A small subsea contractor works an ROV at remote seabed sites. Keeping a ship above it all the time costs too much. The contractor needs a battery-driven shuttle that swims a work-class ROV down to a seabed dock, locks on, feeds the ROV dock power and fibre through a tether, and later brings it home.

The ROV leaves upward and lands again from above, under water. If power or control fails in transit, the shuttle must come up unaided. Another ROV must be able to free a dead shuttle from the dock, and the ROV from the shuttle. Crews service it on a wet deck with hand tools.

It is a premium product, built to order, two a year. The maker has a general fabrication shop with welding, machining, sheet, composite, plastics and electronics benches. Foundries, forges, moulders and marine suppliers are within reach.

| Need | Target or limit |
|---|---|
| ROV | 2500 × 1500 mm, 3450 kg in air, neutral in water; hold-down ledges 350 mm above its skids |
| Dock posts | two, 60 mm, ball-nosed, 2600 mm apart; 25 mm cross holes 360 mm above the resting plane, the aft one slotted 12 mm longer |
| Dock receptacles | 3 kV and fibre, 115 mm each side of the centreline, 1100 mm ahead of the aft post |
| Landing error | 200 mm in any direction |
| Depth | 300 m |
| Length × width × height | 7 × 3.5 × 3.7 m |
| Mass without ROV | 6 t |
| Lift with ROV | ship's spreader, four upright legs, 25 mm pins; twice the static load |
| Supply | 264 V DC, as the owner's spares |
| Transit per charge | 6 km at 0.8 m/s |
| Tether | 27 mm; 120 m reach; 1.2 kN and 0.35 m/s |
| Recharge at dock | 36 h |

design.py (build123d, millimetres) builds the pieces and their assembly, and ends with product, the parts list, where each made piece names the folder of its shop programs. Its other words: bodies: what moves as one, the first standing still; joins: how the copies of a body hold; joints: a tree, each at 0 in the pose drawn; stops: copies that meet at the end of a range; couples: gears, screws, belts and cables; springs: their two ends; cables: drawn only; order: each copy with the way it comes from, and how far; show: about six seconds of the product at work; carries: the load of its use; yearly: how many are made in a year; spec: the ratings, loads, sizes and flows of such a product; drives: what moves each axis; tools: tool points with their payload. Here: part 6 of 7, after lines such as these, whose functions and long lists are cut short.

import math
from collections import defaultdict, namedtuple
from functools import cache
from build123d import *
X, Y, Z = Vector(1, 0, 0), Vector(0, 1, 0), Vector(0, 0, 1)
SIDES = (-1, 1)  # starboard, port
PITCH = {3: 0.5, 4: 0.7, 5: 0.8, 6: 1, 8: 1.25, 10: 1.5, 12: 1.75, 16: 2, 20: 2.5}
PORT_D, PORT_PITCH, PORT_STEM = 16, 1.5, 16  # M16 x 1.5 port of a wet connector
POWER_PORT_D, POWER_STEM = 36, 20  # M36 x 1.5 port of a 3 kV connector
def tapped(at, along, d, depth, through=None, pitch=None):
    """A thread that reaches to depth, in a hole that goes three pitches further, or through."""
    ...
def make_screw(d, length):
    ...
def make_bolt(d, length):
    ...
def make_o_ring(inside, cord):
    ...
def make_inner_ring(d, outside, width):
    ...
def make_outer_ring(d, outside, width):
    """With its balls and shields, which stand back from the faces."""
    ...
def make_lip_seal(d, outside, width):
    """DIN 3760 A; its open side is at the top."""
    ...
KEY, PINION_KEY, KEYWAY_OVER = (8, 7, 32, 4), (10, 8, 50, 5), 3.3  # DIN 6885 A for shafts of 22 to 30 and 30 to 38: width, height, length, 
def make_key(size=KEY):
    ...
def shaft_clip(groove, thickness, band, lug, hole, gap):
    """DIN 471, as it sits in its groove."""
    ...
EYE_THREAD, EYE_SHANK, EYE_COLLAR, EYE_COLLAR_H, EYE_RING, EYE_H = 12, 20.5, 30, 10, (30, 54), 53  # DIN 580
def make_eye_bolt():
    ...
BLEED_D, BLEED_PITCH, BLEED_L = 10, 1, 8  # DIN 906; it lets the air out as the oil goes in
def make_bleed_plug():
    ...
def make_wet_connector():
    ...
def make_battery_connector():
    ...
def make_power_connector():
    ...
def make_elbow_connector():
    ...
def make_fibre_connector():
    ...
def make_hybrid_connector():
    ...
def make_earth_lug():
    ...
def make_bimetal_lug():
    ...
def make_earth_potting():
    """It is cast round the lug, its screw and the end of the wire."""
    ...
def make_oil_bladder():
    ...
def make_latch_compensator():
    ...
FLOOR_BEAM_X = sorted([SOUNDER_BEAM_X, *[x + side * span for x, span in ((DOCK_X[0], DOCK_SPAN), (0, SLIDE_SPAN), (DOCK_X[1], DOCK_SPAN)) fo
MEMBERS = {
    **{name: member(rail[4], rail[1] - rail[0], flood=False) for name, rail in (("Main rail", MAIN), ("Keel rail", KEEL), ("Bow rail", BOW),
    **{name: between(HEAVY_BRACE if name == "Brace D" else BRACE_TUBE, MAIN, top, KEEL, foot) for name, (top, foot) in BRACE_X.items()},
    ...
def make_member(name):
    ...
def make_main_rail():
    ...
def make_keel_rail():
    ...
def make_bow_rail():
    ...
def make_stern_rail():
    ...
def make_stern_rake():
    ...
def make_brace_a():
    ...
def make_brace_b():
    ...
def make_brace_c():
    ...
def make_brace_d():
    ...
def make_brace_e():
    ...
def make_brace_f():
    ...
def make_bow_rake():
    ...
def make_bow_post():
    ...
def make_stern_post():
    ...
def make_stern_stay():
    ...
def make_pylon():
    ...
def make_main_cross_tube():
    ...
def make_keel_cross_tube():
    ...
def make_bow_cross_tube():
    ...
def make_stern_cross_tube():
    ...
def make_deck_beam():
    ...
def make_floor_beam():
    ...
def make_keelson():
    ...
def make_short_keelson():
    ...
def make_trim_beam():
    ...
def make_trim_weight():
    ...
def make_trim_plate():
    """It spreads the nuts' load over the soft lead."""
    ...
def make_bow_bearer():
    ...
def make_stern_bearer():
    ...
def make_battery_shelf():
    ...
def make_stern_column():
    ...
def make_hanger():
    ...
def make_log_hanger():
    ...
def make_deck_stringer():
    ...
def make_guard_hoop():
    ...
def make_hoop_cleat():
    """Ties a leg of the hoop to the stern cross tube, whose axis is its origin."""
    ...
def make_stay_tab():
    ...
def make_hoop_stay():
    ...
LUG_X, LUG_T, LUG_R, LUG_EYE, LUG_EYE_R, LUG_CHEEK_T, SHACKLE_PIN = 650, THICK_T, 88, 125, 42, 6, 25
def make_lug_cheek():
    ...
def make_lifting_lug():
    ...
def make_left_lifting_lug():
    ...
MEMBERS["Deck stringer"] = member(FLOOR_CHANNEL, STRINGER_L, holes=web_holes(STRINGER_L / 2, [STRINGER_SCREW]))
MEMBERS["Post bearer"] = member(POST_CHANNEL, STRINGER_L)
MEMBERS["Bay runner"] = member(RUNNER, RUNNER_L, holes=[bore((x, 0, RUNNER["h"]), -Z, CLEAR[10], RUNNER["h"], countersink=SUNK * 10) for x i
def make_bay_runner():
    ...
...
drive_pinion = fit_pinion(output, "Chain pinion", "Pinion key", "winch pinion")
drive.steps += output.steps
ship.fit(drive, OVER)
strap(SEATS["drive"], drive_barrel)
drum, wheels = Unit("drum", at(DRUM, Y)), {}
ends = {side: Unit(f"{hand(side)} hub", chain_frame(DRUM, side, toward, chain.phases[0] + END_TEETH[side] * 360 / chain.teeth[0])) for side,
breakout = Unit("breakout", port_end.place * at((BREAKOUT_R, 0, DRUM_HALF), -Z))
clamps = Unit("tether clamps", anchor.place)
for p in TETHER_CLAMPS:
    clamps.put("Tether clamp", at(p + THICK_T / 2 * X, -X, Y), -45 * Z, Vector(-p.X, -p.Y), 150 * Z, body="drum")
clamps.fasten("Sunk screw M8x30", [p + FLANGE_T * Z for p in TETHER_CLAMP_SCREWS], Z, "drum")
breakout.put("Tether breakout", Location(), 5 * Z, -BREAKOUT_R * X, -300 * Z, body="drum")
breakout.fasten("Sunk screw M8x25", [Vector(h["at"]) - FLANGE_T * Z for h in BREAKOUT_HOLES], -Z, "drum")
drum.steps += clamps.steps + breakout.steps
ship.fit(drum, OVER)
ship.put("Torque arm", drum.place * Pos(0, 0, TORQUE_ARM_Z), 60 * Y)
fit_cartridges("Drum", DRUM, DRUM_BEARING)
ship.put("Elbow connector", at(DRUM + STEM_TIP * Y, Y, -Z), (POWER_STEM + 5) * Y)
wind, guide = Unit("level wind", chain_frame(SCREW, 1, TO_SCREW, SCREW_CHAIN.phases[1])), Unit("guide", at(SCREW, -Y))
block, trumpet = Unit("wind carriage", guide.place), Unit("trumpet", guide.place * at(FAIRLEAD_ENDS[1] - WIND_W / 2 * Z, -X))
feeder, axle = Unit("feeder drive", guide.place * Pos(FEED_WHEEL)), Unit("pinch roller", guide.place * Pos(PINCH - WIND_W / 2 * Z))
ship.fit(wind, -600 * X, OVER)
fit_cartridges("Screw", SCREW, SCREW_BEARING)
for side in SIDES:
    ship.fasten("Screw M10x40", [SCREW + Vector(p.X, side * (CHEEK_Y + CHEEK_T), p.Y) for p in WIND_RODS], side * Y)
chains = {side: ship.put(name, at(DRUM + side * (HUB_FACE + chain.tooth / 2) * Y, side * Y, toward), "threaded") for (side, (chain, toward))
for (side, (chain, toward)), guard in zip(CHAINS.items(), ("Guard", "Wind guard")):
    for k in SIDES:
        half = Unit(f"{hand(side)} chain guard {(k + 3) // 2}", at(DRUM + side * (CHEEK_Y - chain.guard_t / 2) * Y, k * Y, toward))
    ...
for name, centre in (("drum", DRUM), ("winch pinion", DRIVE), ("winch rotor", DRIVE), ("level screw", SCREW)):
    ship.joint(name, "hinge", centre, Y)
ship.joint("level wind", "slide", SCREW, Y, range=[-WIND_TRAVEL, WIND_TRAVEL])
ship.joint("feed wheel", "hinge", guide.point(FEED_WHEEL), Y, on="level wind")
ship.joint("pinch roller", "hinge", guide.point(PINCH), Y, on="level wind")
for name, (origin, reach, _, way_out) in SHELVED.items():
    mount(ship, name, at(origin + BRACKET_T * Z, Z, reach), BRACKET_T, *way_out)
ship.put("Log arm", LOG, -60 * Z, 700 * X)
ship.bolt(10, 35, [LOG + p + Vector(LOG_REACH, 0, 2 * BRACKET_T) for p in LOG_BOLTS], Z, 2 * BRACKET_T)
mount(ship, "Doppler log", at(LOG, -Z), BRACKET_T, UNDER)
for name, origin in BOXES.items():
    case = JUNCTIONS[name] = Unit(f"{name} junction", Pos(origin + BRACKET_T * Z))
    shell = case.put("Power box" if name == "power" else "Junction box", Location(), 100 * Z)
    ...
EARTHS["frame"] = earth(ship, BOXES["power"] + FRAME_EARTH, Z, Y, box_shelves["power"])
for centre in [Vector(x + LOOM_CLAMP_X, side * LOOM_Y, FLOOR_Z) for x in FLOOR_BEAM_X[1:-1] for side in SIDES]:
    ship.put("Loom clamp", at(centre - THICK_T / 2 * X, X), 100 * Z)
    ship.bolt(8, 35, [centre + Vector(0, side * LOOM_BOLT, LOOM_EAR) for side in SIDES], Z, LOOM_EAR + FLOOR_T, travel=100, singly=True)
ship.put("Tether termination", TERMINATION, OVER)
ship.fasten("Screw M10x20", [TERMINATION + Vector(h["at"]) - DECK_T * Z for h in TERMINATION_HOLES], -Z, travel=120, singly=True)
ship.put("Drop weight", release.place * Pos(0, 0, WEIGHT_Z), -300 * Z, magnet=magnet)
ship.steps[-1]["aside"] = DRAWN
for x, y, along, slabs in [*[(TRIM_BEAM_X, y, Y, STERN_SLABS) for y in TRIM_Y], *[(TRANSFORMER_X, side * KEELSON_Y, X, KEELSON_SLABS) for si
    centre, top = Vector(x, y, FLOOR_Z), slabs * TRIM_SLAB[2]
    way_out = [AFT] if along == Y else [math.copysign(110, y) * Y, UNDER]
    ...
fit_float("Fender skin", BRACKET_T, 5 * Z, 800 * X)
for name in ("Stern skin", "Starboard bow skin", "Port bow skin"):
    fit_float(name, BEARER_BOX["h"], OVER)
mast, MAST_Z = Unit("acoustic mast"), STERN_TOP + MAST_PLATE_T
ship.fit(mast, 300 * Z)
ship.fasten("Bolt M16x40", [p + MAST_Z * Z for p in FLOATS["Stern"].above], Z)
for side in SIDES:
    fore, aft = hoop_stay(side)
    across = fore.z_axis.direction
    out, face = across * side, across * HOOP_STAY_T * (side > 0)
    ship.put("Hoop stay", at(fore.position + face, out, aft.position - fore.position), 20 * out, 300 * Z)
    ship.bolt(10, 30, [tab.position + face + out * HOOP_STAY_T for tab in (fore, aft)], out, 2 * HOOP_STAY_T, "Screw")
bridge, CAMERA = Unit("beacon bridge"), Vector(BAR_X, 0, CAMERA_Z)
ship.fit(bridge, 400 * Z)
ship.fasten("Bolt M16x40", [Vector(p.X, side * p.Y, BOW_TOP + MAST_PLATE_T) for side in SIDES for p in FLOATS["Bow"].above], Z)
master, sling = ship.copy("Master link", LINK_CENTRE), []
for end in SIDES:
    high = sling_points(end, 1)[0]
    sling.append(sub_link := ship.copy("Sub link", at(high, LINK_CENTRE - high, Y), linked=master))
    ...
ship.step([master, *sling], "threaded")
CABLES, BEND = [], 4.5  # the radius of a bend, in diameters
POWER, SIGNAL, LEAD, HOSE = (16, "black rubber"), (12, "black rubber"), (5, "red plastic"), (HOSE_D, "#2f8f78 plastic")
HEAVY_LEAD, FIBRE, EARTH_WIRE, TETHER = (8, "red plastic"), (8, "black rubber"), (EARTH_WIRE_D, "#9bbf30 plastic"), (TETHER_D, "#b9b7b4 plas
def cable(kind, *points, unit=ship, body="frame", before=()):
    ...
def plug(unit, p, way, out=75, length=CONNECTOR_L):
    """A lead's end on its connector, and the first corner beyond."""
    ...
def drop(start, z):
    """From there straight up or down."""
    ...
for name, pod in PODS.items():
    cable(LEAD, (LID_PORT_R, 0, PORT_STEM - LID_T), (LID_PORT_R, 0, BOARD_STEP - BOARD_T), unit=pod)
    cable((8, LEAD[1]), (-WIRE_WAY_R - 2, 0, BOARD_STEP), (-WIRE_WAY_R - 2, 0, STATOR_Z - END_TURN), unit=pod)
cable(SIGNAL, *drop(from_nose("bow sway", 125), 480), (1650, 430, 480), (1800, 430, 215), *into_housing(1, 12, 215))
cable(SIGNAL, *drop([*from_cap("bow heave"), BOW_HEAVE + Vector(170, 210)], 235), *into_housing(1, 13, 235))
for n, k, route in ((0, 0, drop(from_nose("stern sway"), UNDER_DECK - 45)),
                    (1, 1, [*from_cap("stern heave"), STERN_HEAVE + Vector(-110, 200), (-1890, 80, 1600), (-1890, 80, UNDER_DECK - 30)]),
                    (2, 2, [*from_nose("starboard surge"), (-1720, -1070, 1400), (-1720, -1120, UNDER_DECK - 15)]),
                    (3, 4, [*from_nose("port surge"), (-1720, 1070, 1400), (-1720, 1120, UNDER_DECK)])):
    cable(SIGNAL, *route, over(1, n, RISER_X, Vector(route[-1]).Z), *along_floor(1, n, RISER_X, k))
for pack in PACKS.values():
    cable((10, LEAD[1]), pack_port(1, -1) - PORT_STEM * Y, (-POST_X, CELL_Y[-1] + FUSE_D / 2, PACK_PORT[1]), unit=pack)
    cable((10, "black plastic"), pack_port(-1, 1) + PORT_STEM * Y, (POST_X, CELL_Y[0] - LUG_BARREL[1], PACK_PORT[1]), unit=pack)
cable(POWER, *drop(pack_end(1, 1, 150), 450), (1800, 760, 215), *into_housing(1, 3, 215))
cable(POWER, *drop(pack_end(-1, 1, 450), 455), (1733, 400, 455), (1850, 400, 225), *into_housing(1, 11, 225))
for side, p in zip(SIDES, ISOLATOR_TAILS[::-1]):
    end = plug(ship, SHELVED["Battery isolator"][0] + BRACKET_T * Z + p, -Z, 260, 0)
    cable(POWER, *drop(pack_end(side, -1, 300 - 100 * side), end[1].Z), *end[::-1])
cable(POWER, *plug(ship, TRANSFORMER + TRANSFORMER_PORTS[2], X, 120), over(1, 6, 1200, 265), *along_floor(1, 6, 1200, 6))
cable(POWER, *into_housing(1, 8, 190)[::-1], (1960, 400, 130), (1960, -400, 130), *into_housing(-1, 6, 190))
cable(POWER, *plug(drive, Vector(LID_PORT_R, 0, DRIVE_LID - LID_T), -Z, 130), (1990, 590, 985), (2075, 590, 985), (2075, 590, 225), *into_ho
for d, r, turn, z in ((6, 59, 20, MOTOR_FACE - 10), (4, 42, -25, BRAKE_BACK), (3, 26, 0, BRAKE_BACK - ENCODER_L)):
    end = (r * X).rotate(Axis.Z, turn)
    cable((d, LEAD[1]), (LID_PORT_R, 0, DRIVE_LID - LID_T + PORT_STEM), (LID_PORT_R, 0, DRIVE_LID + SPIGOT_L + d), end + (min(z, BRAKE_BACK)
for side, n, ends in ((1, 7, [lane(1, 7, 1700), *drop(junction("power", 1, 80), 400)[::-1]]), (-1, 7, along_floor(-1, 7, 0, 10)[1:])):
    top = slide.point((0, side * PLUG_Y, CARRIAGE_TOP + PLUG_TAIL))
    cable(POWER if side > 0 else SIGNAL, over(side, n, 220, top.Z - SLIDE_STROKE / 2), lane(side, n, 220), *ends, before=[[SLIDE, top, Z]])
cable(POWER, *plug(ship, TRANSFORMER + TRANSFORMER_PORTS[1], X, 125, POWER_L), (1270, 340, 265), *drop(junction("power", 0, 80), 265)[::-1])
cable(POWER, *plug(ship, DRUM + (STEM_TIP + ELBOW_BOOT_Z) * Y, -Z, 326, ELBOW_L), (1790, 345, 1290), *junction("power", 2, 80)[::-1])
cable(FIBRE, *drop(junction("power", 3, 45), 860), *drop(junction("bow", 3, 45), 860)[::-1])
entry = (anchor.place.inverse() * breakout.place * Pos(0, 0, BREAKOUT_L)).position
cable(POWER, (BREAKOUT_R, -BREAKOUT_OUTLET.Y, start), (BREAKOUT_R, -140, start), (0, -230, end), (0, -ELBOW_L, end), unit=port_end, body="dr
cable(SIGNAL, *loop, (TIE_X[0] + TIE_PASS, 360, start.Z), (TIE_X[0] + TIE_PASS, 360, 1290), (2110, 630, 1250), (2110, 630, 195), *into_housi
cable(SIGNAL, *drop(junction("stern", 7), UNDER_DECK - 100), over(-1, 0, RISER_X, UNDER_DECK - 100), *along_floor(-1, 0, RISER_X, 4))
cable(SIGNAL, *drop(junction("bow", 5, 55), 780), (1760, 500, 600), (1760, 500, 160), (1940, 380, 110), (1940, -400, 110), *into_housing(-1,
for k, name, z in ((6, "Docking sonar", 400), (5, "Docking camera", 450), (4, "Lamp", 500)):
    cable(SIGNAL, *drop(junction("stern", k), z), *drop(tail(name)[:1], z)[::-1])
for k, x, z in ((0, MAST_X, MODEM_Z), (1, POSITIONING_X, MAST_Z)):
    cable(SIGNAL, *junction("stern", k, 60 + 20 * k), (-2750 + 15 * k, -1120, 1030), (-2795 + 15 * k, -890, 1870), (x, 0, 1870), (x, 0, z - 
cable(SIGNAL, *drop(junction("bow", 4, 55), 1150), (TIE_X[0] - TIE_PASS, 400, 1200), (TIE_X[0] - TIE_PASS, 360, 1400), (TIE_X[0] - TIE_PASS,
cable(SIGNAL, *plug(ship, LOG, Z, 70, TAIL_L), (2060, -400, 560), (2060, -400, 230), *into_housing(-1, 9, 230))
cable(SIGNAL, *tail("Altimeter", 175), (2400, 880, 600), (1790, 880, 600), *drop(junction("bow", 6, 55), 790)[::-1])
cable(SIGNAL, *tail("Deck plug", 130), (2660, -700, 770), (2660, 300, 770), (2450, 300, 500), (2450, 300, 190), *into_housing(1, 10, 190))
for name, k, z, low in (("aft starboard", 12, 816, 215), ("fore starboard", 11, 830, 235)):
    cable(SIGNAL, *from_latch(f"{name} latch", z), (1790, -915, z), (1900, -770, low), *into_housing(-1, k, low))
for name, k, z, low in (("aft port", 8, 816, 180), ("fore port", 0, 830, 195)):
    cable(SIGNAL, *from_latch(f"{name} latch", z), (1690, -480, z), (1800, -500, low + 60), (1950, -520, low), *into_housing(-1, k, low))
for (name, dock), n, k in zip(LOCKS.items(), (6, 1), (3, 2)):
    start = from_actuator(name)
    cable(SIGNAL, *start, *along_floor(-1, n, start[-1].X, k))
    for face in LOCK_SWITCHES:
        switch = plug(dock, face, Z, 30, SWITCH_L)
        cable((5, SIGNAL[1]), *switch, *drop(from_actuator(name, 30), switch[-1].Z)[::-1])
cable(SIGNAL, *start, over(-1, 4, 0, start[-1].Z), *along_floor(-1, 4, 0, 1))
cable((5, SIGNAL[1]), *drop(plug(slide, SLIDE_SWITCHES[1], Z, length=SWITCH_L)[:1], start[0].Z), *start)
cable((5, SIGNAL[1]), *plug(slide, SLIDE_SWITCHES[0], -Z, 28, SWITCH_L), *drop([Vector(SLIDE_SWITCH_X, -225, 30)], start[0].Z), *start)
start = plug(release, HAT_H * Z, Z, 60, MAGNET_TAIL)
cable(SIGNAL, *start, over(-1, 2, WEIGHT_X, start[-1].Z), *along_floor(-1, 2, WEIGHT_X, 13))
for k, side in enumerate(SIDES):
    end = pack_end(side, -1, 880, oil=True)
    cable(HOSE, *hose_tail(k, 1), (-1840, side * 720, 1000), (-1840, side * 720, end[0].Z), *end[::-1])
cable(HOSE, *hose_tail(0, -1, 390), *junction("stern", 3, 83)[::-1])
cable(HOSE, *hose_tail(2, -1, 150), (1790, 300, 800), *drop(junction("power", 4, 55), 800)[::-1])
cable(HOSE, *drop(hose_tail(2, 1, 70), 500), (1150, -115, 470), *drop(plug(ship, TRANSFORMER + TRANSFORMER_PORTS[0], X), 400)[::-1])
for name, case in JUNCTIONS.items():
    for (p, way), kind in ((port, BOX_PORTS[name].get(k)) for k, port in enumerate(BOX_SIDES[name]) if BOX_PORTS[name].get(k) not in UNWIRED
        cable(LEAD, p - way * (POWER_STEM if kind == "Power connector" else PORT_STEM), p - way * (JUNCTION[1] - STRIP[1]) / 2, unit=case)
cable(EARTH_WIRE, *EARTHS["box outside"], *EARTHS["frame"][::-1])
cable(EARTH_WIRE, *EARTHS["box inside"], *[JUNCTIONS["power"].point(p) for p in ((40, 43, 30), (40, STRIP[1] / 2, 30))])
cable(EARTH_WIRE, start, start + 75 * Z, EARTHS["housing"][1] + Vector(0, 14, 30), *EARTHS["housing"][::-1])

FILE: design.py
def terminal(side, face, k, y=0):
    """Where the leads meet the unit in slot k of that face of the tray; the IO board has the starboard tray's fore face to itself."""
    if not RACKS[side][face > 0]:
        return Vector(TRAY_T / 2 + STANDOFF_L + BOARD_T, 2.4 * y, SLOT_Z[k] - IO_BOARD[1] / 2 + 22)
    return Vector(face * (TRAY_T / 2 + UNIT_FLANGE + 8 + TERMINAL[2]), y, SLOT_Z[k] - (UNITS[RACKS[side][face > 0][k]][1] + TERMINAL[1]) / 2)


# inside the housings: the ports that are wired to each face and slot, and the leads from unit to unit
WIRING = {1: {(1, 0): (0, 1, 2, 4, 6, 8, 12, 13), (1, 1): [3], (1, 2): [11], (-1, 0): (7, 9), (-1, 3): (8, 10)},
          -1: {(1, IO_SLOT): (0, 1, 2, 3, 4, 6, 8, 11, 12, 13), (-1, 0): (4, 5, 6, 7), (-1, 1): [9], (-1, 2): [4], (-1, 3): (4, 5, 10)}}
JUMPERS = {1: [((1, 0), (1, 1)), ((1, 0), (1, 2)), ((1, 0), (-1, 0)), ((1, 0), (-1, 1)), ((1, 0), (-1, 2)), ((-1, 2), (-1, 3)), ((-1, 3), (1, 1)), ((-1, 3), (1, 2)), ((1, 0), (-1, 3)), ((1, 1), (1, 3)), ((-1, 3), (1, 3))],
           -1: [((-1, 0), (-1, 1)), ((-1, 1), (-1, 2)), ((-1, 2), (-1, 3)), ((-1, 0), (1, IO_SLOT))]}
for side, pod in HOUSINGS.items():
    for k, face, n in [(k, *place) for place, ports in WIRING[side].items() for k in ports]:
        low, end = HOUSING_PORTS[k] + PORT_STEM * Z, terminal(side, face, n, round(HOUSING_PORTS[k].Y / 4.8))
        wide = Vector(low.X, low.Y) * (1.16 if n else 1)
        rise = [(low.X, low.Y, 45), wide + 90 * Z] if n else []
        if OTHER_PORTS[side].get(k) == "Battery connector":
            wide = Vector(76, math.copysign(86, low.Y))
            cable(HEAVY_LEAD, low, (low.X, low.Y, 45), wide + 110 * Z, wide + end.Z * Z, (wide.X, end.Y, end.Z), end, unit=pod)
        else:
            cable(LEAD, low, *rise, wide + end.Z * Z, *[(x, math.copysign(95, low.Y), end.Z) for x in (-55, 30) if low.X < min(x, 0) and face > 0], end + face * 30 * X, end, unit=pod)
    for k, pair in enumerate(JUMPERS[side]):
        a, b, edge = *[terminal(side, *place, (-1) ** k * 20) for place in pair], (-1) ** k * (92 + k)
        kind = HEAVY_LEAD if side > 0 and k < 2 else LEAD
        out = BEND * kind[0]
        cable(kind, a, a + pair[0][0] * out * X, *[(p.X + face * out, edge, p.Z) for p, (face, _) in zip((a, b), pair)], b + pair[1][0] * out * X, b, unit=pod)
    start, end = LEAK_PROBE_AT + LEAK_PROBE[2] * Z, terminal(side, -1, 3 if side > 0 else 0, -12)
    cable((3, LEAD[1]), start, start + 20 * Z, *([(-100, -40, 75), (-100, -40, end.Z)] if side > 0 else [(start.X, start.Y, end.Z)]), end - 15 * X, end, unit=pod)
    for pole, finish in zip(SIDES, ("black plastic", LEAD[1])):
        end, start = pod.point(terminal(side, -1, 3, 5 * pole)), plug(FANS[side], Vector(pole * FAN_WIRE / 2, -FAN_S / 2, FAN_WIRE / 2), -Y, 25, 12)
        cable((FAN_WIRE, finish), *drop(start, end.Z), (start[0].X, end.Y, end.Z), end)


# ---------------------------------------------------------------- what each piece is

ALLOY, SHEET, STAINLESS = "aluminium 6061-T6", "aluminium 5052-H32", "stainless steel 316"
BARE, STEEL, BLACK, ORANGE, YELLOW, WHITE = "aluminium", "stainless steel", "black anodised aluminium", "#f39a2e", "#e8c23a paint", "white paint"
# "foam" is rigid syntactic foam of 420 kg/m3, 3.57 m3 and 1500 kg in all, and "fabric" is glass cloth in epoxy of 1700 kg/m3, 115 kg; the trim lead is reckoned for these


def made(material, finish, *names, **more):
    return {name: {"folder": name.lower().replace(" ", "_"), "material": material, "finish": finish, **more} for name in names}


def threads(holes=(), male=None):
    """Those of the tapped holes; male is the diameter, pitch and two ends of a thread along z."""
    found = [{"male": False, "d": h["tap"], "pitch": h["pitch"], "from": h["at"], "to": Vector(h["at"]) + Vector(h["along"]) * h["tap_depth"]} for h in holes if "tap" in h]
    found += [{"male": True, "d": male[0], "pitch": male[1], "from": male[2] * Z, "to": male[3] * Z}] if male else []
    return {"threads": found} if found else {}


def bought(what, material, grams, finish=None, holes=(), male=None):
    return {"bought": what, "material": material, "grams": grams, **({"finish": finish} if finish else {}), **threads(holes, male)}


def plain(thing):
    """With lists of numbers for all its vectors."""
    if isinstance(thing, dict):
        return {key: plain(value) for key, value in thing.items()}
    return [plain(k) for k in thing] if isinstance(thing, (list, tuple, Vector)) else round(thing, 6) if isinstance(thing, float) else thing


def rings(name, what, grams):
    return {f"{name} {part} ring": bought(what, "stainless steel 420", share * grams) for part, share in (("inner", 0.3), ("outer", 0.7))}


STANDARDS = {"Screw": "ISO4762", "Sunk screw": "ISO10642", "Set screw": "ISO4026", "Bolt": "ISO4017", "Nut": "ISO10511", "Washer": "ISO7089", "Rod": "ROD"}
PORT, POWER_PORT = (PORT_D, PORT_PITCH, 0, -PORT_STEM), (POWER_PORT_D, PORT_PITCH, 0, -POWER_STEM)
THRUSTER_MOTOR = "frameless brushless motor 140 x 70, 264 V 3.3 kW, 30 N m at 1000 rpm, with Hall sensors"
LATCH_MOTOR = "geared DC motor 24 V 60 W, 100 N m at 3 rpm, with brake and absolute encoder"
WINCH_MOTOR = "brushless motor 264 V 1 kW, 7 N m at 1350 rpm and 10 N m peak, with Hall sensors"
FEED_DRIVE = "oil-compensated right-angle geared brushless motor 264 V 150 W, 10 N m at 90 rpm and 15 N m peak, with Hall sensors"
REDUCER, BRAKE, ENCODER = "planetary reducer 35:1, 330 N m, long shaft for 6.5 kN overhung", "spring-applied multi-disc brake for oil, 8 N m, 24 V, bore 14", "multi-turn absolute magnetic encoder 24 V, 14 bit and 16 bit of turns, bore 14"
SLIP_RING, LEAD_SCREW = "oil-filled slip ring with its own compensator, 3 x 3 kV 20 A, earth and one fibre", "self-reversing lead screw 36 x 9.5 with its nut, stainless"
LOCK_DRIVE, SLIDE_DRIVE = [f"oil-compensated self-locking screw actuator 24 V {watts} W, {force} kN, stroke {stroke}{more}" for watts, force, stroke, more in ((150, 5, LOCK_STROKE, ", with ROV override paddle"), (100, 3, SLIDE_STROKE, ""))]
FAN_MODEL = "axial fan 80 x 80 x 25, 24 V, 64 m3/h"
SLING, SHACKLE = "four-leg wire rope sling, 15 t", "screw-pin shackle, 25 pin, 6.5 t"

PIECES = {
    **made(ALLOY, BARE, *[name for name in MEMBERS if name not in ("Bay runner", "Cell clamp", "Level wind rod", "Pinch axle", "Slide rod", "Mast", "Camera socket", "Beacon bar")]),
    **made(ALLOY, BARE, "Hoop cleat", "Lifting lug", "Left lifting lug", "Lug cheek", "Side deck", "Battery cradle", "Pod saddle", "Pod cap", "Housing saddle", "Housing strap", "Surge shelf", "Surge gusset", "Instrument shelf", "Box shelf", "Fender shelf", "Winch cheek"),
    **made(ALLOY, BARE, "Hoop stay", "Stay tab", "Bay chock", "Trim plate", "Drive saddle", "Drive seat", "Log foot", "Log arm", "Float washer", "Tether ramp", "Tether clamp", "Level wind carriage", "Bell mouth", "Feeder plate"),
    **made(ALLOY, BARE, "Drum flange", "Drum hub", "Drum cartridge", "Screw cartridge", "Slide carriage", "Latch barrel", "Latch cover", "Guide pin", "Post eye"),
    **made(ALLOY, BARE, "Float insert", **threads(FLOAT_INSERT_HOLES)),
    **made(ALLOY, BARE, "Lock body", "Slotted lock body", **threads(LOCK_HOLES["top"])),
    **made(ALLOY, BARE, "Slide base", **threads(SLIDE_BASE_HOLES)),
    **made(ALLOY, BARE, "Slide bridge", **threads(BRIDGE_HOLES)),
    **made(ALLOY, BARE, "Latch head", **threads(LATCH_HEAD_HOLES)),
    **made("aluminium 6061-T4", BARE, "Guard hoop", "Flare guard"),
    **made(SHEET, BARE, "Drum core", "Dock funnel", "Weight hanger", "Tray", "Gasket frame", "Guard plate", "Wind guard plate", "Drive shim", "Drum shim", "Screw shim", "Bell flare", "Bell rim"),
    **made(SHEET, "#3c4146 paint", "Bay deck"),
    **made(SHEET, f"{ORANGE} paint", "Thruster nose", "Heave cap", "Battery tub", "Tub end", "Tub rim", "Tub foot", "Battery lid", "Lid roof", "Lid gable", "Vent boss", "Pack eye"),
    **made(ALLOY, f"{ORANGE} paint", "Cell clamp"),
    **made(ALLOY, BLACK, "Thruster barrel", "Nozzle", "Nozzle stay", "Drive barrel", "Drive cap", "Junction box", "Junction lid"),
    **made(ALLOY, BLACK, "Heave nozzle", **threads(HEAVE_NOZZLE_HOLES)),
    **made(SHEET, BLACK, "Heave tunnel"),
    **made(ALLOY, BLACK, "Thruster tail", **threads(THRUSTER_TAIL_HOLES)),
    **made(ALLOY, BLACK, "Power box", **threads(POWER_BOX_HOLES["sides"])),

    **made(ALLOY, BLACK, "Pin cylinder", **threads(PIN_CYLINDER_HOLES)),
    **made(ALLOY, YELLOW, "Housing half", "Spigot half", "Top cap", "Connector cap"),
    **made(ALLOY, WHITE, "Mast", "Mast plate", "Mast cap", "Beacon foot", "Camera socket", "Beacon bar"),
    **made(ALLOY, WHITE, "Beacon socket", **threads(SOCKET_HOLES)),
    **made("aluminium 6061-T4", WHITE, "Grab rail"),
    **made(STAINLESS, STEEL, "Thruster shaft", "Wear sleeve", "Latch spindle", "Latch sleeve", "Latch arm", "Level wind rod", "Pinch axle", "Feed washer", "Torque arm", "Slide rod", "Arm washer", "Arm hub", "Arm seat", "Safety pin", "Magnet shim"),
    **made("spring steel", STEEL, "Pin spring"),
    **made(STAINLESS, STEEL, "Lock bolt", **threads(male=(10, PITCH[10], *BOLT_THREAD[::-1]))),
    **made(ALLOY, BLACK, "Pod lid", **threads(POD_LID_HOLES)),
    **made(ALLOY, BARE, "Latch base", **threads(LATCH_BASE_HOLES)),
    **made("acetal (POM)", "light grey plastic", "Wind bush", "Slide bush", "Tray guide", "Loom clamp", "Guard rim", "Wind guard rim", "Pinch roller"),
    **made("HDPE", "dark grey plastic", "Bay runner"),
    **made("foam", f"{ORANGE} plastic", *BLOCKS),
    **made("fabric", f"{ORANGE} paint", *SKINS),
    **made("copper", "copper", "Cell link"),
    **made("rubber NBR", "black rubber", "Float pad", "Battery gasket"),
    **made("mild steel S235", "dark grey paint", "Drop weight"),
    **made("FR4", "green plastic", "Thruster board", "IO board"),
    **{name: {"bought": f"{STANDARDS[kind]} M{size}", "finish": STEEL} for name in PLACES for kind, _, size in [name.rpartition(" M")] if kind in STANDARDS},
    "Dome nut": {"bought": "DIN1587 M8", "finish": STEEL},
    "Key": bought("parallel key DIN6885 A 8 x 7 x 32, stainless", STAINLESS, 13),
    "Pinion key": bought("parallel key DIN6885 A 10 x 8 x 50, stainless", STAINLESS, 30),
    "Circlip": bought("bore circlip DIN 472 62 x 2, groove 65 x 2.15", "spring steel", 12),
    "Bush clip": bought("shaft circlip DIN 471 25 x 1.2, groove 23.9 x 1.3, stainless", STAINLESS, 2),
    "Wind clip": bought("shaft circlip DIN 471 50 x 2, groove 47 x 2.15, stainless", STAINLESS, 10),
    "Eye bolt": bought("eye bolt DIN580 M12, 340 kg, stainless", STAINLESS, 163, male=(EYE_THREAD, PITCH[EYE_THREAD], 0, -EYE_SHANK)),
    "Bleed plug": bought("taper screw plug DIN 906 M10 x 1, stainless", STAINLESS, 3, male=(BLEED_D, BLEED_PITCH, 0, -BLEED_L)),
    "Trim weight": bought("lead ballast slab 380 x 90 x 30 with two holes, painted", "lead", 11500, "dark grey paint"),
    "Board post": bought("nylon standoff M4 x 12, male and female", "PA6", 1, "white plastic", STANDOFF_HOLES, (4, PITCH[4], 0, -TRAY_T)),
    "Junction O ring": bought("O-ring, nbr, bore 222, cord 3", "rubber NBR", 6, "black rubber"),
    "Clamp strip": bought("square rubber strip 12 x 12, nbr, 50 Shore A", "rubber NBR", 330, "black rubber"),
    "Heat pad": bought("self-adhesive thermal gap pad, 2 thick, 6 W/mK, oil-proof", "rubber", 9, "grey rubber"),
    "Fan frame": bought(FAN_MODEL, "pbt, glass-filled", 43.5, "black plastic"),
    "Fan rotor": bought(FAN_MODEL, "pbt, glass-filled, on a steel ring magnet", 30, "dark grey plastic"),
    "Fan leads": bought(FAN_MODEL, "copper wire in pvc", 0.18, "red and black plastic"),
    "Earth lug": bought("bare ring terminal 6 mm2, M6", "copper, tinned", 2.1, "tin"),
    "Bimetal lug": bought("bimetal ring terminal 6 mm2, M6, with an aluminium palm and a closed copper barrel", "aluminium and copper", 1.4, BARE),
    "Earth potting": bought("polyurethane potting resin for sea water, poured", "resin", 14, "black plastic"),
    "Standoff": bought("hexagon standoff M4 x 12, male and female", "brass C360", 4, holes=STANDOFF_HOLES, male=(4, PITCH[4], 0, -TRAY_T)),
    **{name: {"bought": f"ORING {inside:g}x{cord:g}", "finish": "black rubber"} for name, (inside, cord) in O_RINGS.items()},
    **{name: bought("rotary shaft seal {} x {} x {}, type A, nbr".format(*size), "rubber", grams, "black rubber") for name, size, grams in (("Pod seal", POD_SEAL, 18), ("Latch seal", LATCH_SEAL, 36), ("Drive seal", DRIVE_SEAL, 16))},
    **{f"Front bearing {part} ring": {"bought": "BEARING 6205"} for part in ("inner", "outer")},
    **rings("Screw bearing", "stainless ball bearing 6204 with ceramic balls, for sea water, 20 x 47 x 14", 100),
    **rings("Thrust bearing", "open double-row angular-contact ball bearing 3206, 30 x 62 x 23.8", 290),
    **rings("Latch bearing", "double-row angular-contact ball bearing 3210, 50 x 90 x 30.2", 680),
    **rings("Drum bearing", "stainless ball bearing 6014 with ceramic balls, for sea water, 70 x 110 x 20", 600),
    "Thruster stator": bought(THRUSTER_MOTOR, "electrical steel M270-35A", 5200, "copper"),
    "Thruster rotor": bought(THRUSTER_MOTOR, "steel C45", 2300),
    "Propeller": bought("four-bladed propeller 300 x 300, symmetrical, with a bronze hub, bore 25", "PA6-GF30", 1400, "black plastic"),
    "Latch gearmotor": bought(LATCH_MOTOR, "steel C45", 7000, "black paint"),
    "Latch output": bought(LATCH_MOTOR, "steel C45", 400),
    "Winch motor": bought(WINCH_MOTOR, ALLOY, 4500, "black paint", MOTOR_HOLES),
    "Winch rotor": bought(WINCH_MOTOR, "steel C45", 2000),
    "Reducer case": bought(REDUCER, "steel C45", 4500, "black paint", REDUCER_HOLES),
    "Reducer output": bought(REDUCER, STAINLESS, 2300),
    "Reducer input": bought(REDUCER, "steel C45", 400),
    "Winch brake": bought(BRAKE, "steel C45", 1900, holes=BRAKE_HOLES),
    "Brake disc": bought(BRAKE, "steel C45", 200),
    "Winch encoder": bought(ENCODER, ALLOY, 90, "black plastic"),
    "Encoder ring": bought(ENCODER, "steel C45", 50),
    "Chain": bought("roller chain 16B-1, simplex, 82 pitches, marine duplex stainless, 42 kN", STAINLESS, 5600),
    "Chain wheel": bought("plate sprocket 16B-1, 45 teeth, stainless", STAINLESS, 10200),
    "Chain pinion": bought("sprocket 16B-1, 15 teeth, bore 35 with keyway, stainless", STAINLESS, 1900, holes=pinion_holes("Chain pinion")),
    "Wind chain": bought("roller chain 10B-1, simplex, 120 pitches, marine duplex stainless, 18 kN", STAINLESS, 1800),
    "Wind wheel": bought("plate sprocket 10B-1, 57 teeth, stainless", STAINLESS, 3200),
    "Screw pinion": bought("sprocket 10B-1, 19 teeth, bore 25 with keyway, stainless", STAINLESS, 1200, holes=pinion_holes("Screw pinion")),
    "Feeder gearmotor": bought(FEED_DRIVE, ALLOY, 3600, BLACK, FEED_MOTOR_HOLES),
    "Feeder shaft": bought(FEED_DRIVE, STAINLESS, 850, holes=FEED_SHAFT_HOLES),
    "Feed wheel": bought("drive wheel 125 x 40, polyurethane tyre 80 Shore A on a stainless hub, bore 25 with keyway", "rubber PU", 1300, "#8a5a2b plastic"),
    "Tether breakout": bought("potted tether breakout with strength termination, bend restrictor and moulded lead, 3 x 3 kV 20 A, earth and fibre", STAINLESS, 2900, holes=BREAKOUT_HOLES),
    "Level wind screw": bought(LEAD_SCREW, STAINLESS, 4300),
    "Level wind nut": bought(LEAD_SCREW, "phosphor bronze", 1100),
    "Slip ring case": bought(SLIP_RING, STAINLESS, 5500, holes=SLIP_CASE_HOLES),
    "Slip ring stem": bought(SLIP_RING, STAINLESS, 1600, holes=SLIP_STEM_HOLES),
    "Wound tether": bought("neutral ROV tether cable 27 x 150 m, 3 x 3 kV, earth screen and fibre", "rubber", 88000, "#b9b7b4 plastic"),
    "Tether termination": bought("tether termination with bend restrictor", STAINLESS, 6000, holes=TERMINATION_HOLES),
    "Lock actuator": bought(LOCK_DRIVE, ALLOY, 5000, BLACK, actuator_holes("Lock")),
    "Lock ram": bought(LOCK_DRIVE, STAINLESS, 700, holes=ram_holes(LOCK_REACH)),
    "Slide actuator": bought(SLIDE_DRIVE, ALLOY, 5500, BLACK, actuator_holes("Slide")),
    "Slide ram": bought(SLIDE_DRIVE, STAINLESS, 1000, holes=ram_holes(SLIDE_REACH)),
    "Grommet": bought("slit rubber grommet, 12 bore, for a 32 hole", "rubber NBR", 8, "black rubber"),
    "Switch nut": bought("thin lock nut M12 x 1, 17 across flats", STAINLESS, 5, holes=SWITCH_NUT_HOLES),
    "Proximity switch": bought("subsea inductive proximity switch M12, 24 V, flush, range 2 on all metals", STAINLESS, 55, male=(SWITCH_D, 1, 1, SWITCH_L - 6)),
    "Wet mate plug": bought("wet-mate connector plug in a compliant flange that floats 5, 3 kV 30 A, earth and fibre", "titanium grade 2", 3000),
    "Release magnet": bought("potted holding electromagnet 24 V 37 W, continuous duty, 9 kN, and 5 kN across 0.5", "stainless steel 430", 6400, holes=MAGNET_HOLES),
    "Wet connector": bought("subsea bulkhead connector M16 x 1.5 with keyed plug, up to 12 poles, 600 V 50 A", "rubber CR", 110, "red plastic", male=PORT),
    "Battery connector": bought("subsea bulkhead connector M16 x 1.5 with keyed plug, one pole, 600 V 150 A", "rubber CR", 130, "red plastic", male=PORT),
    "Power connector": bought("subsea bulkhead connector M36 x 1.5 with keyed plug, 3 x 3 kV 20 A, earth and two fibres", "titanium grade 2", 750, male=POWER_PORT),
    "Fibre connector": bought("subsea optical bulkhead connector M16 x 1.5 with keyed plug, two fibres, for a metal-free cable", "rubber CR", 100, "red plastic", male=PORT),
    "Hybrid connector": bought("subsea bulkhead connector M16 x 1.5 with keyed plug, 8 poles, 600 V 5 A, and two fibres", "rubber CR", 120, "red plastic", male=PORT),
    "Relief valve": bought("subsea relief valve 0.2 bar, M16 x 1.5", STAINLESS, 90, male=PORT),
    "Elbow connector": bought("subsea bulkhead connector M36 x 1.5 with keyed right-angled plug, 3 x 3 kV 20 A, earth and fibre", STAINLESS, 1000, male=POWER_PORT),

    "Oil bladder": bought("spring-loaded oil compensator bladder 0.12 l, 0.1 bar, M16 x 1.5", "rubber NBR", 160, "black rubber", male=PORT),
    "Latch compensator": bought("spring oil compensator 0.5 l, 0.1 bar, M16 x 1.5", "acetal (POM)", 850, "#2a2d30 plastic", male=PORT),
    "Hose fitting": bought("self-gripping hose tail M16 x 1.5 for 12 hose", STAINLESS, 70, male=PORT),
    "Cable lug": bought("crimp cable lug 35 mm2, M8", "copper", 14),
    "Blanking plug": bought("screw plug M16 x 1.5 with O-ring", STAINLESS, 50, male=PORT),
    "Depth sensor": bought("pressure sensor 60 bar, 24 V, M16 x 1.5", STAINLESS, 140, male=PORT),
    "Leak probe": bought("self-adhesive leak probe with two electrodes, 24 V", "PA6", 5, "blue plastic"),
    "Battery isolator": bought("subsea service disconnect with pull-out link, 400 V DC 150 A", ALLOY, 2800, "red plastic", INSTRUMENT_HOLES),
    "Compensator": bought("spring oil compensator 5 l, 0.1 bar", "acetal (POM)", 8500, "#2a2d30 plastic"),
    "Transformer": bought("oil-filled subsea transformer 3 kV to 230 V, 6 kVA, with fuses in both windings", ALLOY, 85000, BLACK, TRANSFORMER_HOLES),
    "Terminal strip": bought("terminal strip, 13 poles, 30 A, 600 V", "PA6", 420, "grey plastic"),
    "Power terminals": bought("terminal block with barriers, 4 poles, 30 A, 3.6 kV under oil, with a fibre splice holder", "PA6", 480, "grey plastic"),
    "Battery block": bought("lead battery 12 V 120 Ah, pressure-compensated, for use under oil", "PP", 33000, "dark grey plastic", CELL_HOLES),
    "Battery fuse": bought("terminal fuse 150 A, 400 V DC, M8", "copper", 70, "black plastic", male=(8, PITCH[8], 0, -9)),
    **{name: bought(what, ALLOY, grams, "#6c7178 paint") for name, what, grams in (
        ("Mission computer", "embedded computer 24 V 25 W with CAN and Ethernet", 1100), ("Inertial unit", "fibre-optic inertial navigation unit 24 V 15 W", 2400), ("Acoustic modem", "acoustic modem electronics 24 V 40 W", 600),
        ("Fibre multiplexer", "fibre-optic multiplexer 24 V 10 W", 700), ("Charger", "three-stage lead battery charger 230 V to 320 V, 1.5 kW", 2600), ("DC converter", "DC converter 264 V to 24 V, 800 W, with under-voltage cut-off", 1500),
        ("Winch controller", "two-axis brushless motor controller 400 V, 10 A and 2 A, with current limits and brake output", 1500), ("Battery monitor", "battery and insulation monitor 24 V with trip relay, bus sensing and outputs for two contactors and pre-charge", 500),
        ("Precharge unit", "pre-charge unit 400 V DC: relay with coil 24 V, and resistor 100 ohm 100 W", 600), ("Contactor", "DC contactor 400 V 150 A, coil 24 V", 800), ("Fuse block", "fuse block, 16 ways, 400 V DC", 900))},
    **{name: bought(what, ALLOY, grams, finish, INSTRUMENT_HOLES) for name, what, grams, finish in (
        ("Doppler log", "Doppler velocity log 24 V 20 W", 15000, BARE), ("Altimeter", "acoustic altimeter 24 V 2 W", 1900, BARE), ("Docking sonar", "docking sonar 24 V 20 W", 7500, "#d9c9b0 plastic"),
        ("Docking camera", "subsea camera 24 V 4 W", 1500, BLACK), ("Lamp", "subsea lamp 24 V 60 W", 1400, BLACK), ("Deck plug", "subsea isolating plug, emergency stop, 24 V 5 A", 2600, "red plastic"),
        ("Bay camera", "subsea dome camera 24 V 6 W", 5700, "white plastic"), ("Modem transducer", "acoustic modem transducer 12 kHz", 5200, "black rubber"), ("Positioning head", "acoustic positioning transceiver 24 V 15 W", 12000, "#8a6648 plastic"))},
    "Strobe": bought("subsea strobe with its own battery", "acetal (POM)", 2900, "white plastic"),
    "Radio beacon": bought("subsea radio beacon with its own battery", "acetal (POM)", 2500, "white plastic"),
    "Anode": bought("zinc anode 1.6 kg, bolt-on", "zinc", 1600),
    "Shackle": bought(SHACKLE, "alloy steel 42CrMo4", 1100, "#6b3a30 paint", [tapped((-SHACKLE_GAP / 2, 0, 0), -X, SHACKLE_PIN, SHACKLE_BAR, pitch=3)]),
    "Shackle pin": bought(SHACKLE, "alloy steel 42CrMo4", 450, "#6b3a30 paint", male=(SHACKLE_PIN, 3, -SHACKLE_GAP - SHACKLE_BAR, -SHACKLE_GAP - 2 * SHACKLE_BAR)),
    "Master link": bought(SLING, "alloy steel 42CrMo4", 6600, "#a52a35 paint"),
    "Sub link": bought(SLING, "alloy steel 42CrMo4", 1800, "#a52a35 paint"),
    "Sling leg": bought(SLING, "steel C45", 7500, "#3d3538 paint"),
}

if __name__ == "__main__":
    assembly = Compound(children=[
        *copies("Main rail", make_main_rail()),  # Main rail
        *copies("Lifting lug", make_lifting_lug()),  # Lifting lug
        *copies("Left lifting lug", make_left_lifting_lug()),  # Left lifting lug
        *copies("Lug cheek", make_lug_cheek()),  # Lug cheek
        *copies("Stern rake", make_stern_rake()),  # Stern rake
        *copies("Brace A", make_brace_a()),  # Brace A
        *copies("Brace B", make_brace_b()),  # Brace B
        *copies("Brace C", make_brace_c()),  # Brace C
        *copies("Brace D", make_brace_d()),  # Brace D
        *copies("Brace E", make_brace_e()),  # Brace E
        *copies("Brace F", make_brace_f()),  # Brace F
        *copies("Bow rake", make_bow_rake()),  # Bow rake
        *copies("Keel rail", make_keel_rail()),  # Keel rail
        *copies("Bow post", make_bow_post()),  # Bow post
        *copies("Bow rail", make_bow_rail()),  # Bow rail
        *copies("Stern post", make_stern_post()),  # Stern post
        *copies("Stern stay", make_stern_stay()),  # Stern stay
        *copies("Pylon", make_pylon()),  # Pylon
        *copies("Stern rail", make_stern_rail()),  # Stern rail
        *copies("Main cross tube", make_main_cross_tube()),  # Main cross tube
        *copies("Keel cross tube", make_keel_cross_tube()),  # Keel cross tube
        *copies("Deck beam", make_deck_beam()),  # Deck beam
        *copies("Floor beam", make_floor_beam()),  # Floor beam
        *copies("Bow cross tube", make_bow_cross_tube()),  # Bow cross tube
        *copies("Bow bearer", make_bow_bearer()),  # Bow bearer
        *copies("Stern cross tube", make_stern_cross_tube()),  # Stern cross tube
        *copies("Stern bearer", make_stern_bearer()),  # Stern bearer
        *copies("Keelson", make_keelson()),  # Keelson
        *copies("Short keelson", make_short_keelson()),  # Short keelson
        *copies("Trim beam", make_trim_beam()),  # Trim beam
        *copies("Battery cradle", make_battery_cradle()),  # Battery cradle
        *copies("Battery shelf", make_battery_shelf()),  # Battery shelf
        *copies("Stern column", make_stern_column()),  # Stern column
        *copies("Hanger", make_hanger()),  # Hanger
        *copies("Surge gusset", make_surge_gusset()),  # Surge gusset
        *copies("Surge shelf", make_surge_shelf()),  # Surge shelf
        *copies("Pod saddle", make_pod_saddle()),  # Pod saddle
        *copies("Drive seat", make_drive_seat()),  # Drive seat
        *copies("Drive shim", make_drive_shim()),  # Drive shim
        *copies("Drive saddle", make_drive_saddle()),  # Drive saddle
        *copies("Housing saddle", make_housing_saddle()),  # Housing saddle
        *copies("Winch cheek", make_winch_cheek()),  # Winch cheek
        *copies("Cheek tie", make_cheek_tie()),  # Cheek tie
        *copies("Flare guard", make_flare_guard()),  # Flare guard
        *copies("Fender shelf", make_fender_shelf()),  # Fender shelf
        *copies("Log hanger", make_log_hanger()),  # Log hanger
        *copies("Log foot", make_log_foot()),  # Log foot
        *copies("Log arm", make_log_arm()),  # Log arm
        *copies("Instrument shelf", make_instrument_shelf()),  # Instrument shelf
        *copies("Box shelf", make_box_shelf()),  # Box shelf
        *copies("Side deck", make_side_deck()),  # Side deck
        *copies("Post bearer", make_post_bearer()),  # Post bearer
        *copies("Bay chock", make_bay_chock()),  # Bay chock
        *copies("Deck stringer", make_deck_stringer()),  # Deck stringer
        *copies("Bay deck", make_bay_deck()),  # Bay deck
        *copies("Guard hoop", make_guard_hoop()),  # Guard hoop
        *copies("Hoop cleat", make_hoop_cleat()),  # Hoop cleat
        *copies("Stay tab", make_stay_tab()),  # Stay tab
        *copies("Hoop stay", make_hoop_stay()),  # Hoop stay
        *copies("Pod cap", make_pod_cap()),  # Pod cap
        *copies("Thruster tail", make_thruster_tail()),  # Thruster tail
        *copies("Nozzle stay", make_nozzle_stay()),  # Nozzle stay
        *copies("Nozzle", make_nozzle()),  # Nozzle
        *copies("Thruster shaft", make_thruster_shaft()),  # Thruster shaft
        *copies("Wear sleeve", make_wear_sleeve()),  # Wear sleeve
        *copies("Thruster barrel", make_thruster_barrel()),  # Thruster barrel
        *copies("Thruster board", make_thruster_board()),  # Thruster board
        *copies("Pod lid", make_pod_lid()),  # Pod lid
        *copies("Thruster nose", make_thruster_nose()),  # Thruster nose
        *copies("Dock funnel", make_dock_funnel()),  # Dock funnel
        *copies("Lock body", make_lock_body()),  # Lock body
        *copies("Slotted lock body", make_slotted_lock_body()),  # Slotted lock body
        *copies("Lock bolt", make_lock_bolt()),  # Lock bolt
        *copies("Slide base", make_slide_base()),  # Slide base
        *copies("Slide rod", make_slide_rod()),  # Slide rod
        *copies("Slide carriage", make_slide_carriage()),  # Slide carriage
        *copies("Slide bush", make_slide_bush()),  # Slide bush
        *copies("Slide bridge", make_slide_bridge()),  # Slide bridge
        *copies("Weight hanger", make_weight_hanger()),  # Weight hanger
        *copies("Bay runner", make_bay_runner()),  # Bay runner
        *copies("Latch head", make_latch_head()),  # Latch head
        *copies("Latch spindle", make_latch_spindle()),  # Latch spindle
        *copies("Latch sleeve", make_latch_sleeve()),  # Latch sleeve
        *copies("Latch base", make_latch_base()),  # Latch base
        *copies("Latch barrel", make_latch_barrel()),  # Latch barrel
        *copies("Latch arm", make_latch_arm()),  # Latch arm
        *copies("Guide pin", make_guide_pin()),  # Guide pin
        *copies("Latch cover", make_latch_cover()),  # Latch cover
        *copies("Post eye", make_post_eye()),  # Post eye
        *copies("Heave nozzle", make_heave_nozzle()),  # Heave nozzle
        *copies("Heave tunnel", make_heave_tunnel()),  # Heave tunnel
        *copies("Heave cap", make_heave_cap()),  # Heave cap
        *copies("Camera socket", make_camera_socket()),  # Camera socket
        *copies("Float insert", make_float_insert()),  # Float insert
        *copies("Cap spacer", make_member("Cap spacer")),  # Cap spacer
        *copies("Middle fender foam", make_foam_block("Middle fender foam")),  # Middle fender foam
        *copies("Starboard stern middle foam", make_foam_block("Starboard stern middle foam")),  # Starboard stern middle foam
        *copies("Port stern middle foam", make_foam_block("Port stern middle foam")),  # Port stern middle foam
        *copies("Starboard fender foam", make_foam_block("Starboard fender foam")),  # Starboard fender foam
        *copies("Starboard stern aft foam", make_foam_block("Starboard stern aft foam")),  # Starboard stern aft foam
        *copies("Starboard stern fore foam", make_foam_block("Starboard stern fore foam")),  # Starboard stern fore foam
        *copies("Starboard bow lower aft foam", make_foam_block("Starboard bow lower aft foam")),  # Starboard bow lower aft foam
        *copies("Starboard bow lower fore foam", make_foam_block("Starboard bow lower fore foam")),  # Starboard bow lower fore foam
        *copies("Starboard bow upper aft foam", make_foam_block("Starboard bow upper aft foam")),  # Starboard bow upper aft foam
        *copies("Starboard bow upper fore foam", make_foam_block("Starboard bow upper fore foam")),  # Starboard bow upper fore foam
        *copies("Port fender foam", make_foam_block("Port fender foam")),  # Port fender foam
        *copies("Port stern aft foam", make_foam_block("Port stern aft foam")),  # Port stern aft foam
        *copies("Port stern fore foam", make_foam_block("Port stern fore foam")),  # Port stern fore foam
        *copies("Port bow lower aft foam", make_foam_block("Port bow lower aft foam")),  # Port bow lower aft foam
        *copies("Port bow lower fore foam", make_foam_block("Port bow lower fore foam")),  # Port bow lower fore foam
        *copies("Port bow upper aft foam", make_foam_block("Port bow upper aft foam")),  # Port bow upper aft foam
        *copies("Port bow upper fore foam", make_foam_block("Port bow upper fore foam")),  # Port bow upper fore foam
        *copies("Fender skin", make_float_skin("Fender skin")),  # Fender skin
        *copies("Stern skin", make_float_skin("Stern skin")),  # Stern skin
        *copies("Starboard bow skin", make_float_skin("Starboard bow skin")),  # Starboard bow skin
        *copies("Port bow skin", make_float_skin("Port bow skin")),  # Port bow skin
        *copies("Bolt M16x40", make_bolt(16, 40)),  # Bolt M16x40
        *copies("Bolt M16x60", make_bolt(16, 60)),  # Bolt M16x60
        *copies("Bolt M16x120", make_bolt(16, 120)),  # Bolt M16x120
        *copies("Screw M6x12", make_screw(6, 12)),  # Screw M6x12
        *copies("Arm washer", make_arm_washer()),  # Arm washer
        *copies("Arm hub", make_arm_hub()),  # Arm hub
        *copies("Arm seat", make_arm_seat()),  # Arm seat
        *copies("Battery tub", make_battery_tub()),  # Battery tub
        *copies("Tub end", make_tub_end()),  # Tub end
        *copies("Tub rim", make_tub_rim()),  # Tub rim
        *copies("Tub foot", make_tub_foot()),  # Tub foot
        *copies("Pack eye", make_pack_eye()),  # Pack eye
        *copies("Cell link", make_cell_link()),  # Cell link
        *copies("Gasket frame", make_gasket_frame()),  # Gasket frame
        *copies("Battery gasket", make_battery_gasket()),  # Battery gasket
        *copies("Battery lid", make_battery_lid()),  # Battery lid
        *copies("Lid roof", make_lid_roof()),  # Lid roof
        *copies("Lid gable", make_lid_gable()),  # Lid gable
        *copies("Cell clamp", make_cell_clamp()),  # Cell clamp
        *copies("Vent boss", make_vent_boss()),  # Vent boss
        *copies("Connector cap", make_connector_cap()),  # Connector cap
        *copies("Top cap", make_top_cap()),  # Top cap
        *copies("Tray", make_tray()),  # Tray
        *copies("IO board", make_io_board()),  # IO board
        *copies("Tray guide", make_tray_guide()),  # Tray guide
        *copies("Housing half", make_housing_half()),  # Housing half
        *copies("Spigot half", make_spigot_half()),  # Spigot half
        *copies("Housing strap", make_housing_strap()),  # Housing strap
        *copies("Drive cap", make_drive_cap()),  # Drive cap
        *copies("Drive barrel", make_drive_barrel()),  # Drive barrel
        *copies("Drum core", make_drum_core()),  # Drum core
        *copies("Tether ramp", make_tether_ramp()),  # Tether ramp
        *copies("Tether clamp", make_tether_clamp()),  # Tether clamp
        *copies("Drum flange", make_drum_flange()),  # Drum flange
        *copies("Drum hub", make_drum_hub()),  # Drum hub
        *copies("Drum cartridge", make_drum_cartridge()),  # Drum cartridge
        *copies("Drum shim", make_drum_shim()),  # Drum shim
        *copies("Torque arm", make_torque_arm()),  # Torque arm
        *copies("Level wind carriage", make_level_wind_carriage()),  # Level wind carriage
        *copies("Bell mouth", make_bell_mouth()),  # Bell mouth
        *copies("Bell flare", make_bell_flare()),  # Bell flare
        *copies("Bell rim", make_bell_rim()),  # Bell rim
        *copies("Feeder plate", make_feeder_plate()),  # Feeder plate
        *copies("Pinch axle", make_pinch_axle()),  # Pinch axle
        *copies("Pinch roller", make_pinch_roller()),  # Pinch roller
        *copies("Feed washer", make_feed_washer()),  # Feed washer
        *copies("Wind bush", make_wind_bush()),  # Wind bush
        *copies("Level wind rod", make_level_wind_rod()),  # Level wind rod
        *copies("Screw cartridge", make_screw_cartridge()),  # Screw cartridge
        *copies("Screw shim", make_screw_shim()),  # Screw shim
        *copies("Guard plate", make_guard_plate()),  # Guard plate
        *copies("Guard rim", make_guard_rim()),  # Guard rim
        *copies("Wind guard plate", make_wind_guard_plate()),  # Wind guard plate
        *copies("Wind guard rim", make_wind_guard_rim()),  # Wind guard rim
        *copies("Junction box", make_junction_box()),  # Junction box
        *copies("Power box", make_power_box()),  # Power box
        *copies("Junction lid", make_junction_lid()),  # Junction lid
        *copies("Loom clamp", make_loom_clamp()),  # Loom clamp
        *copies("Drop weight", make_drop_weight()),  # Drop weight
        *copies("Safety pin", make_safety_pin()),  # Safety pin
        *copies("Pin cylinder", make_pin_cylinder()),  # Pin cylinder
        *copies("Pin spring", make_pin_spring()),  # Pin spring
        *copies("Magnet shim", make_magnet_shim()),  # Magnet shim
        *copies("Trim plate", make_trim_plate()),  # Trim plate
        *copies("Sleeve 15", make_sleeve(15)),  # Sleeve 15
        *copies("Float pad", make_float_pad()),  # Float pad
        *copies("Float washer", make_float_washer()),  # Float washer
        *copies("Sleeve 71", make_sleeve(71)),  # Sleeve 71
        *copies("Mast plate", make_mast_plate()),  # Mast plate
        *copies("Mast", make_mast()),  # Mast
        *copies("Mast cap", make_mast_cap()),  # Mast cap
        *copies("Beacon socket", make_beacon_socket()),  # Beacon socket
        *copies("Beacon foot", make_beacon_foot()),  # Beacon foot
        *copies("Grab rail", make_grab_rail()),  # Grab rail
        *copies("Beacon bar", make_beacon_bar()),  # Beacon bar
        *copies("Compensator", make_compensator()),  # Compensator
        *copies("Pod seal", make_lip_seal(*POD_SEAL)),  # Pod seal
        *copies("Thrust bearing inner ring", make_inner_ring(*THRUST_BEARING)),  # Thrust bearing inner ring
        *copies("Thrust bearing outer ring", make_outer_ring(*THRUST_BEARING)),  # Thrust bearing outer ring
        *copies("Circlip", make_circlip()),  # Circlip
        *copies("Thruster rotor", make_thruster_rotor()),  # Thruster rotor
        *copies("Shaft O ring", make_o_ring(*O_RINGS["Shaft O ring"])),  # Shaft O ring
        *copies("Pod O ring", make_o_ring(*O_RINGS["Pod O ring"])),  # Pod O ring
        *copies("Thruster stator", make_thruster_stator()),  # Thruster stator
        *copies("Front bearing inner ring", make_inner_ring(*FRONT_BEARING)),  # Front bearing inner ring
        *copies("Front bearing outer ring", make_outer_ring(*FRONT_BEARING)),  # Front bearing outer ring
        *copies("Key", make_key()),  # Key
        *copies("Pinion key", make_key(PINION_KEY)),  # Pinion key
        *copies("Propeller", make_propeller()),  # Propeller
        *copies("Heat pad", make_heat_pad()),  # Heat pad
        *copies("Wet connector", make_wet_connector()),  # Wet connector
        *copies("Oil bladder", make_oil_bladder()),  # Oil bladder
        *copies("Latch compensator", make_latch_compensator()),  # Latch compensator
        *copies("Bleed plug", make_bleed_plug()),  # Bleed plug
        *copies("Dome nut", make_dome_nut()),  # Dome nut
        *copies("Grommet", make_grommet()),  # Grommet
        *copies("Lock actuator", make_lock_actuator()),  # Lock actuator
        *copies("Lock ram", make_lock_ram()),  # Lock ram
        *copies("Proximity switch", make_proximity_switch()),  # Proximity switch
        *copies("Switch nut", make_switch_nut()),  # Switch nut
        *copies("Transformer", make_transformer()),  # Transformer
        *copies("Hose fitting", make_hose_fitting()),  # Hose fitting
        *copies("Power connector", make_power_connector()),  # Power connector
        *copies("Hybrid connector", make_hybrid_connector()),  # Hybrid connector
        *copies("Fibre connector", make_fibre_connector()),  # Fibre connector
        *copies("Bush clip", make_bush_clip()),  # Bush clip
        *copies("Wind clip", shaft_clip(*WIND_CLIP)),  # Wind clip
        *copies("Wet mate plug", make_wet_mate_plug()),  # Wet mate plug
        *copies("Slide actuator", make_slide_actuator()),  # Slide actuator
        *copies("Slide ram", make_slide_ram()),  # Slide ram
        *copies("Release magnet", make_release_magnet()),  # Release magnet
        *copies("Anode", make_anode()),  # Anode
        *copies("Trim weight", make_trim_weight()),  # Trim weight
        *copies("Latch seal", make_lip_seal(*LATCH_SEAL)),  # Latch seal
        *copies("Latch bearing inner ring", make_inner_ring(*LATCH_BEARING)),  # Latch bearing inner ring
        *copies("Latch bearing outer ring", make_outer_ring(*LATCH_BEARING)),  # Latch bearing outer ring
        *copies("Latch gearmotor", make_latch_gearmotor()),  # Latch gearmotor
        *copies("Latch output", make_latch_output()),  # Latch output
        *copies("Latch O ring", make_o_ring(*O_RINGS["Latch O ring"])),  # Latch O ring
        *copies("Spindle O ring", make_o_ring(*O_RINGS["Spindle O ring"])),  # Spindle O ring
        *copies("Piston O ring", make_o_ring(*O_RINGS["Piston O ring"])),  # Piston O ring
        *copies("Battery block", make_battery_block()),  # Battery block
        *copies("Cable lug", make_cable_lug()),  # Cable lug
        *copies("Battery fuse", make_battery_fuse()),  # Battery fuse
        *copies("Battery connector", make_battery_connector()),  # Battery connector
        *copies("Blanking plug", make_blanking_plug()),  # Blanking plug
        *copies("Clamp strip", make_clamp_strip()),  # Clamp strip
        *copies("Relief valve", make_relief_valve()),  # Relief valve
        *copies("Housing O ring", make_o_ring(*O_RINGS["Housing O ring"])),  # Housing O ring
        *copies("Depth sensor", make_depth_sensor()),  # Depth sensor
        *copies("Leak probe", make_leak_probe()),  # Leak probe
        *copies("Eye bolt", make_eye_bolt()),  # Eye bolt
        *copies("Mission computer", make_unit("Mission computer")),  # Mission computer
        *copies("Inertial unit", make_unit("Inertial unit")),  # Inertial unit
        *copies("Acoustic modem", make_unit("Acoustic modem")),  # Acoustic modem
        *copies("Fibre multiplexer", make_unit("Fibre multiplexer")),  # Fibre multiplexer
        *copies("Standoff", make_standoff()),  # Standoff
        *copies("Board post", make_board_post()),  # Board post
        *copies("Fan frame", make_fan_frame()),  # Fan frame
        *copies("Fan rotor", make_fan_rotor()),  # Fan rotor
        *copies("Fan leads", make_fan_leads()),  # Fan leads
        *copies("Earth lug", make_earth_lug()),  # Earth lug
        *copies("Bimetal lug", make_bimetal_lug()),  # Bimetal lug
        *copies("Earth potting", make_earth_potting()),  # Earth potting
        *copies("Winch controller", make_unit("Winch controller")),  # Winch controller
        *copies("Charger", make_unit("Charger")),  # Charger
        *copies("DC converter", make_unit("DC converter")),  # DC converter
        *copies("Battery monitor", make_unit("Battery monitor")),  # Battery monitor
        *copies("Fuse block", make_unit("Fuse block")),  # Fuse block
        *copies("Contactor", make_unit("Contactor")),  # Contactor
        *copies("Precharge unit", make_unit("Precharge unit")),  # Precharge unit
        *copies("Drive seal", make_lip_seal(*DRIVE_SEAL)),  # Drive seal
        *copies("Reducer case", make_reducer_case()),  # Reducer case
        *copies("Reducer output", make_reducer_output()),  # Reducer output
        *copies("Reducer input", make_reducer_input()),  # Reducer input
        *copies("Winch motor", make_winch_motor()),  # Winch motor
        *copies("Winch rotor", make_winch_rotor()),  # Winch rotor
        *copies("Winch brake", make_winch_brake()),  # Winch brake
        *copies("Brake disc", make_brake_disc()),  # Brake disc
        *copies("Winch encoder", make_winch_encoder()),  # Winch encoder
        *copies("Encoder ring", make_encoder_ring()),  # Encoder ring
        *copies("Chain pinion", make_pinion("Chain pinion")),  # Chain pinion
        *copies("Screw pinion", make_pinion("Screw pinion")),  # Screw pinion
        *copies("Slip ring case", make_slip_ring_case()),  # Slip ring case
        *copies("Slip ring stem", make_slip_ring_stem()),  # Slip ring stem
        *copies("Chain wheel", make_wheel(DRIVE_CHAIN)),  # Chain wheel
        *copies("Wind wheel", make_wheel(SCREW_CHAIN)),  # Wind wheel
        *copies("Tether breakout", make_tether_breakout()),  # Tether breakout
        *copies("Wound tether", make_wound_tether()),  # Wound tether
        *copies("Drum bearing inner ring", make_inner_ring(*DRUM_BEARING)),  # Drum bearing inner ring
        *copies("Drum bearing outer ring", make_outer_ring(*DRUM_BEARING)),  # Drum bearing outer ring
        *copies("Elbow connector", make_elbow_connector()),  # Elbow connector
        *copies("Level wind nut", make_level_wind_nut()),  # Level wind nut
        *copies("Level wind screw", make_level_wind_screw()),  # Level wind screw
        *copies("Screw bearing inner ring", make_inner_ring(*SCREW_BEARING)),  # Screw bearing inner ring
        *copies("Screw bearing outer ring", make_outer_ring(*SCREW_BEARING)),  # Screw bearing outer ring
        *copies("Chain", make_chain(DRIVE_CHAIN)),  # Chain
        *copies("Wind chain", make_chain(SCREW_CHAIN)),  # Wind chain
        *copies("Feeder gearmotor", make_feeder_gearmotor()),  # Feeder gearmotor
        *copies("Feeder shaft", make_feeder_shaft()),  # Feeder shaft
        *copies("Feed wheel", make_feed_wheel()),  # Feed wheel
        *copies("Doppler log", make_instrument("Doppler log")),  # Doppler log
        *copies("Altimeter", make_instrument("Altimeter")),  # Altimeter
        *copies("Docking sonar", make_instrument("Docking sonar")),  # Docking sonar
        *copies("Docking camera", make_instrument("Docking camera")),  # Docking camera
        *copies("Lamp", make_instrument("Lamp")),  # Lamp
        *copies("Deck plug", make_instrument("Deck plug")),  # Deck plug
        *copies("Battery isolator", make_battery_isolator()),  # Battery isolator
        *copies("Terminal strip", make_terminal_strip()),  # Terminal strip
        *copies("Power terminals", make_power_terminals()),  # Power terminals
        *copies("Junction O ring", make_junction_o_ring()),  # Junction O ring
        *copies("Tether termination", make_tether_termination()),  # Tether termination
        *copies("Modem transducer", make_instrument("Modem transducer")),  # Modem transducer
        *copies("Positioning head", make_instrument("Positioning head")),  # Positioning head
        *copies("Bay camera", make_instrument("Bay camera")),  # Bay camera
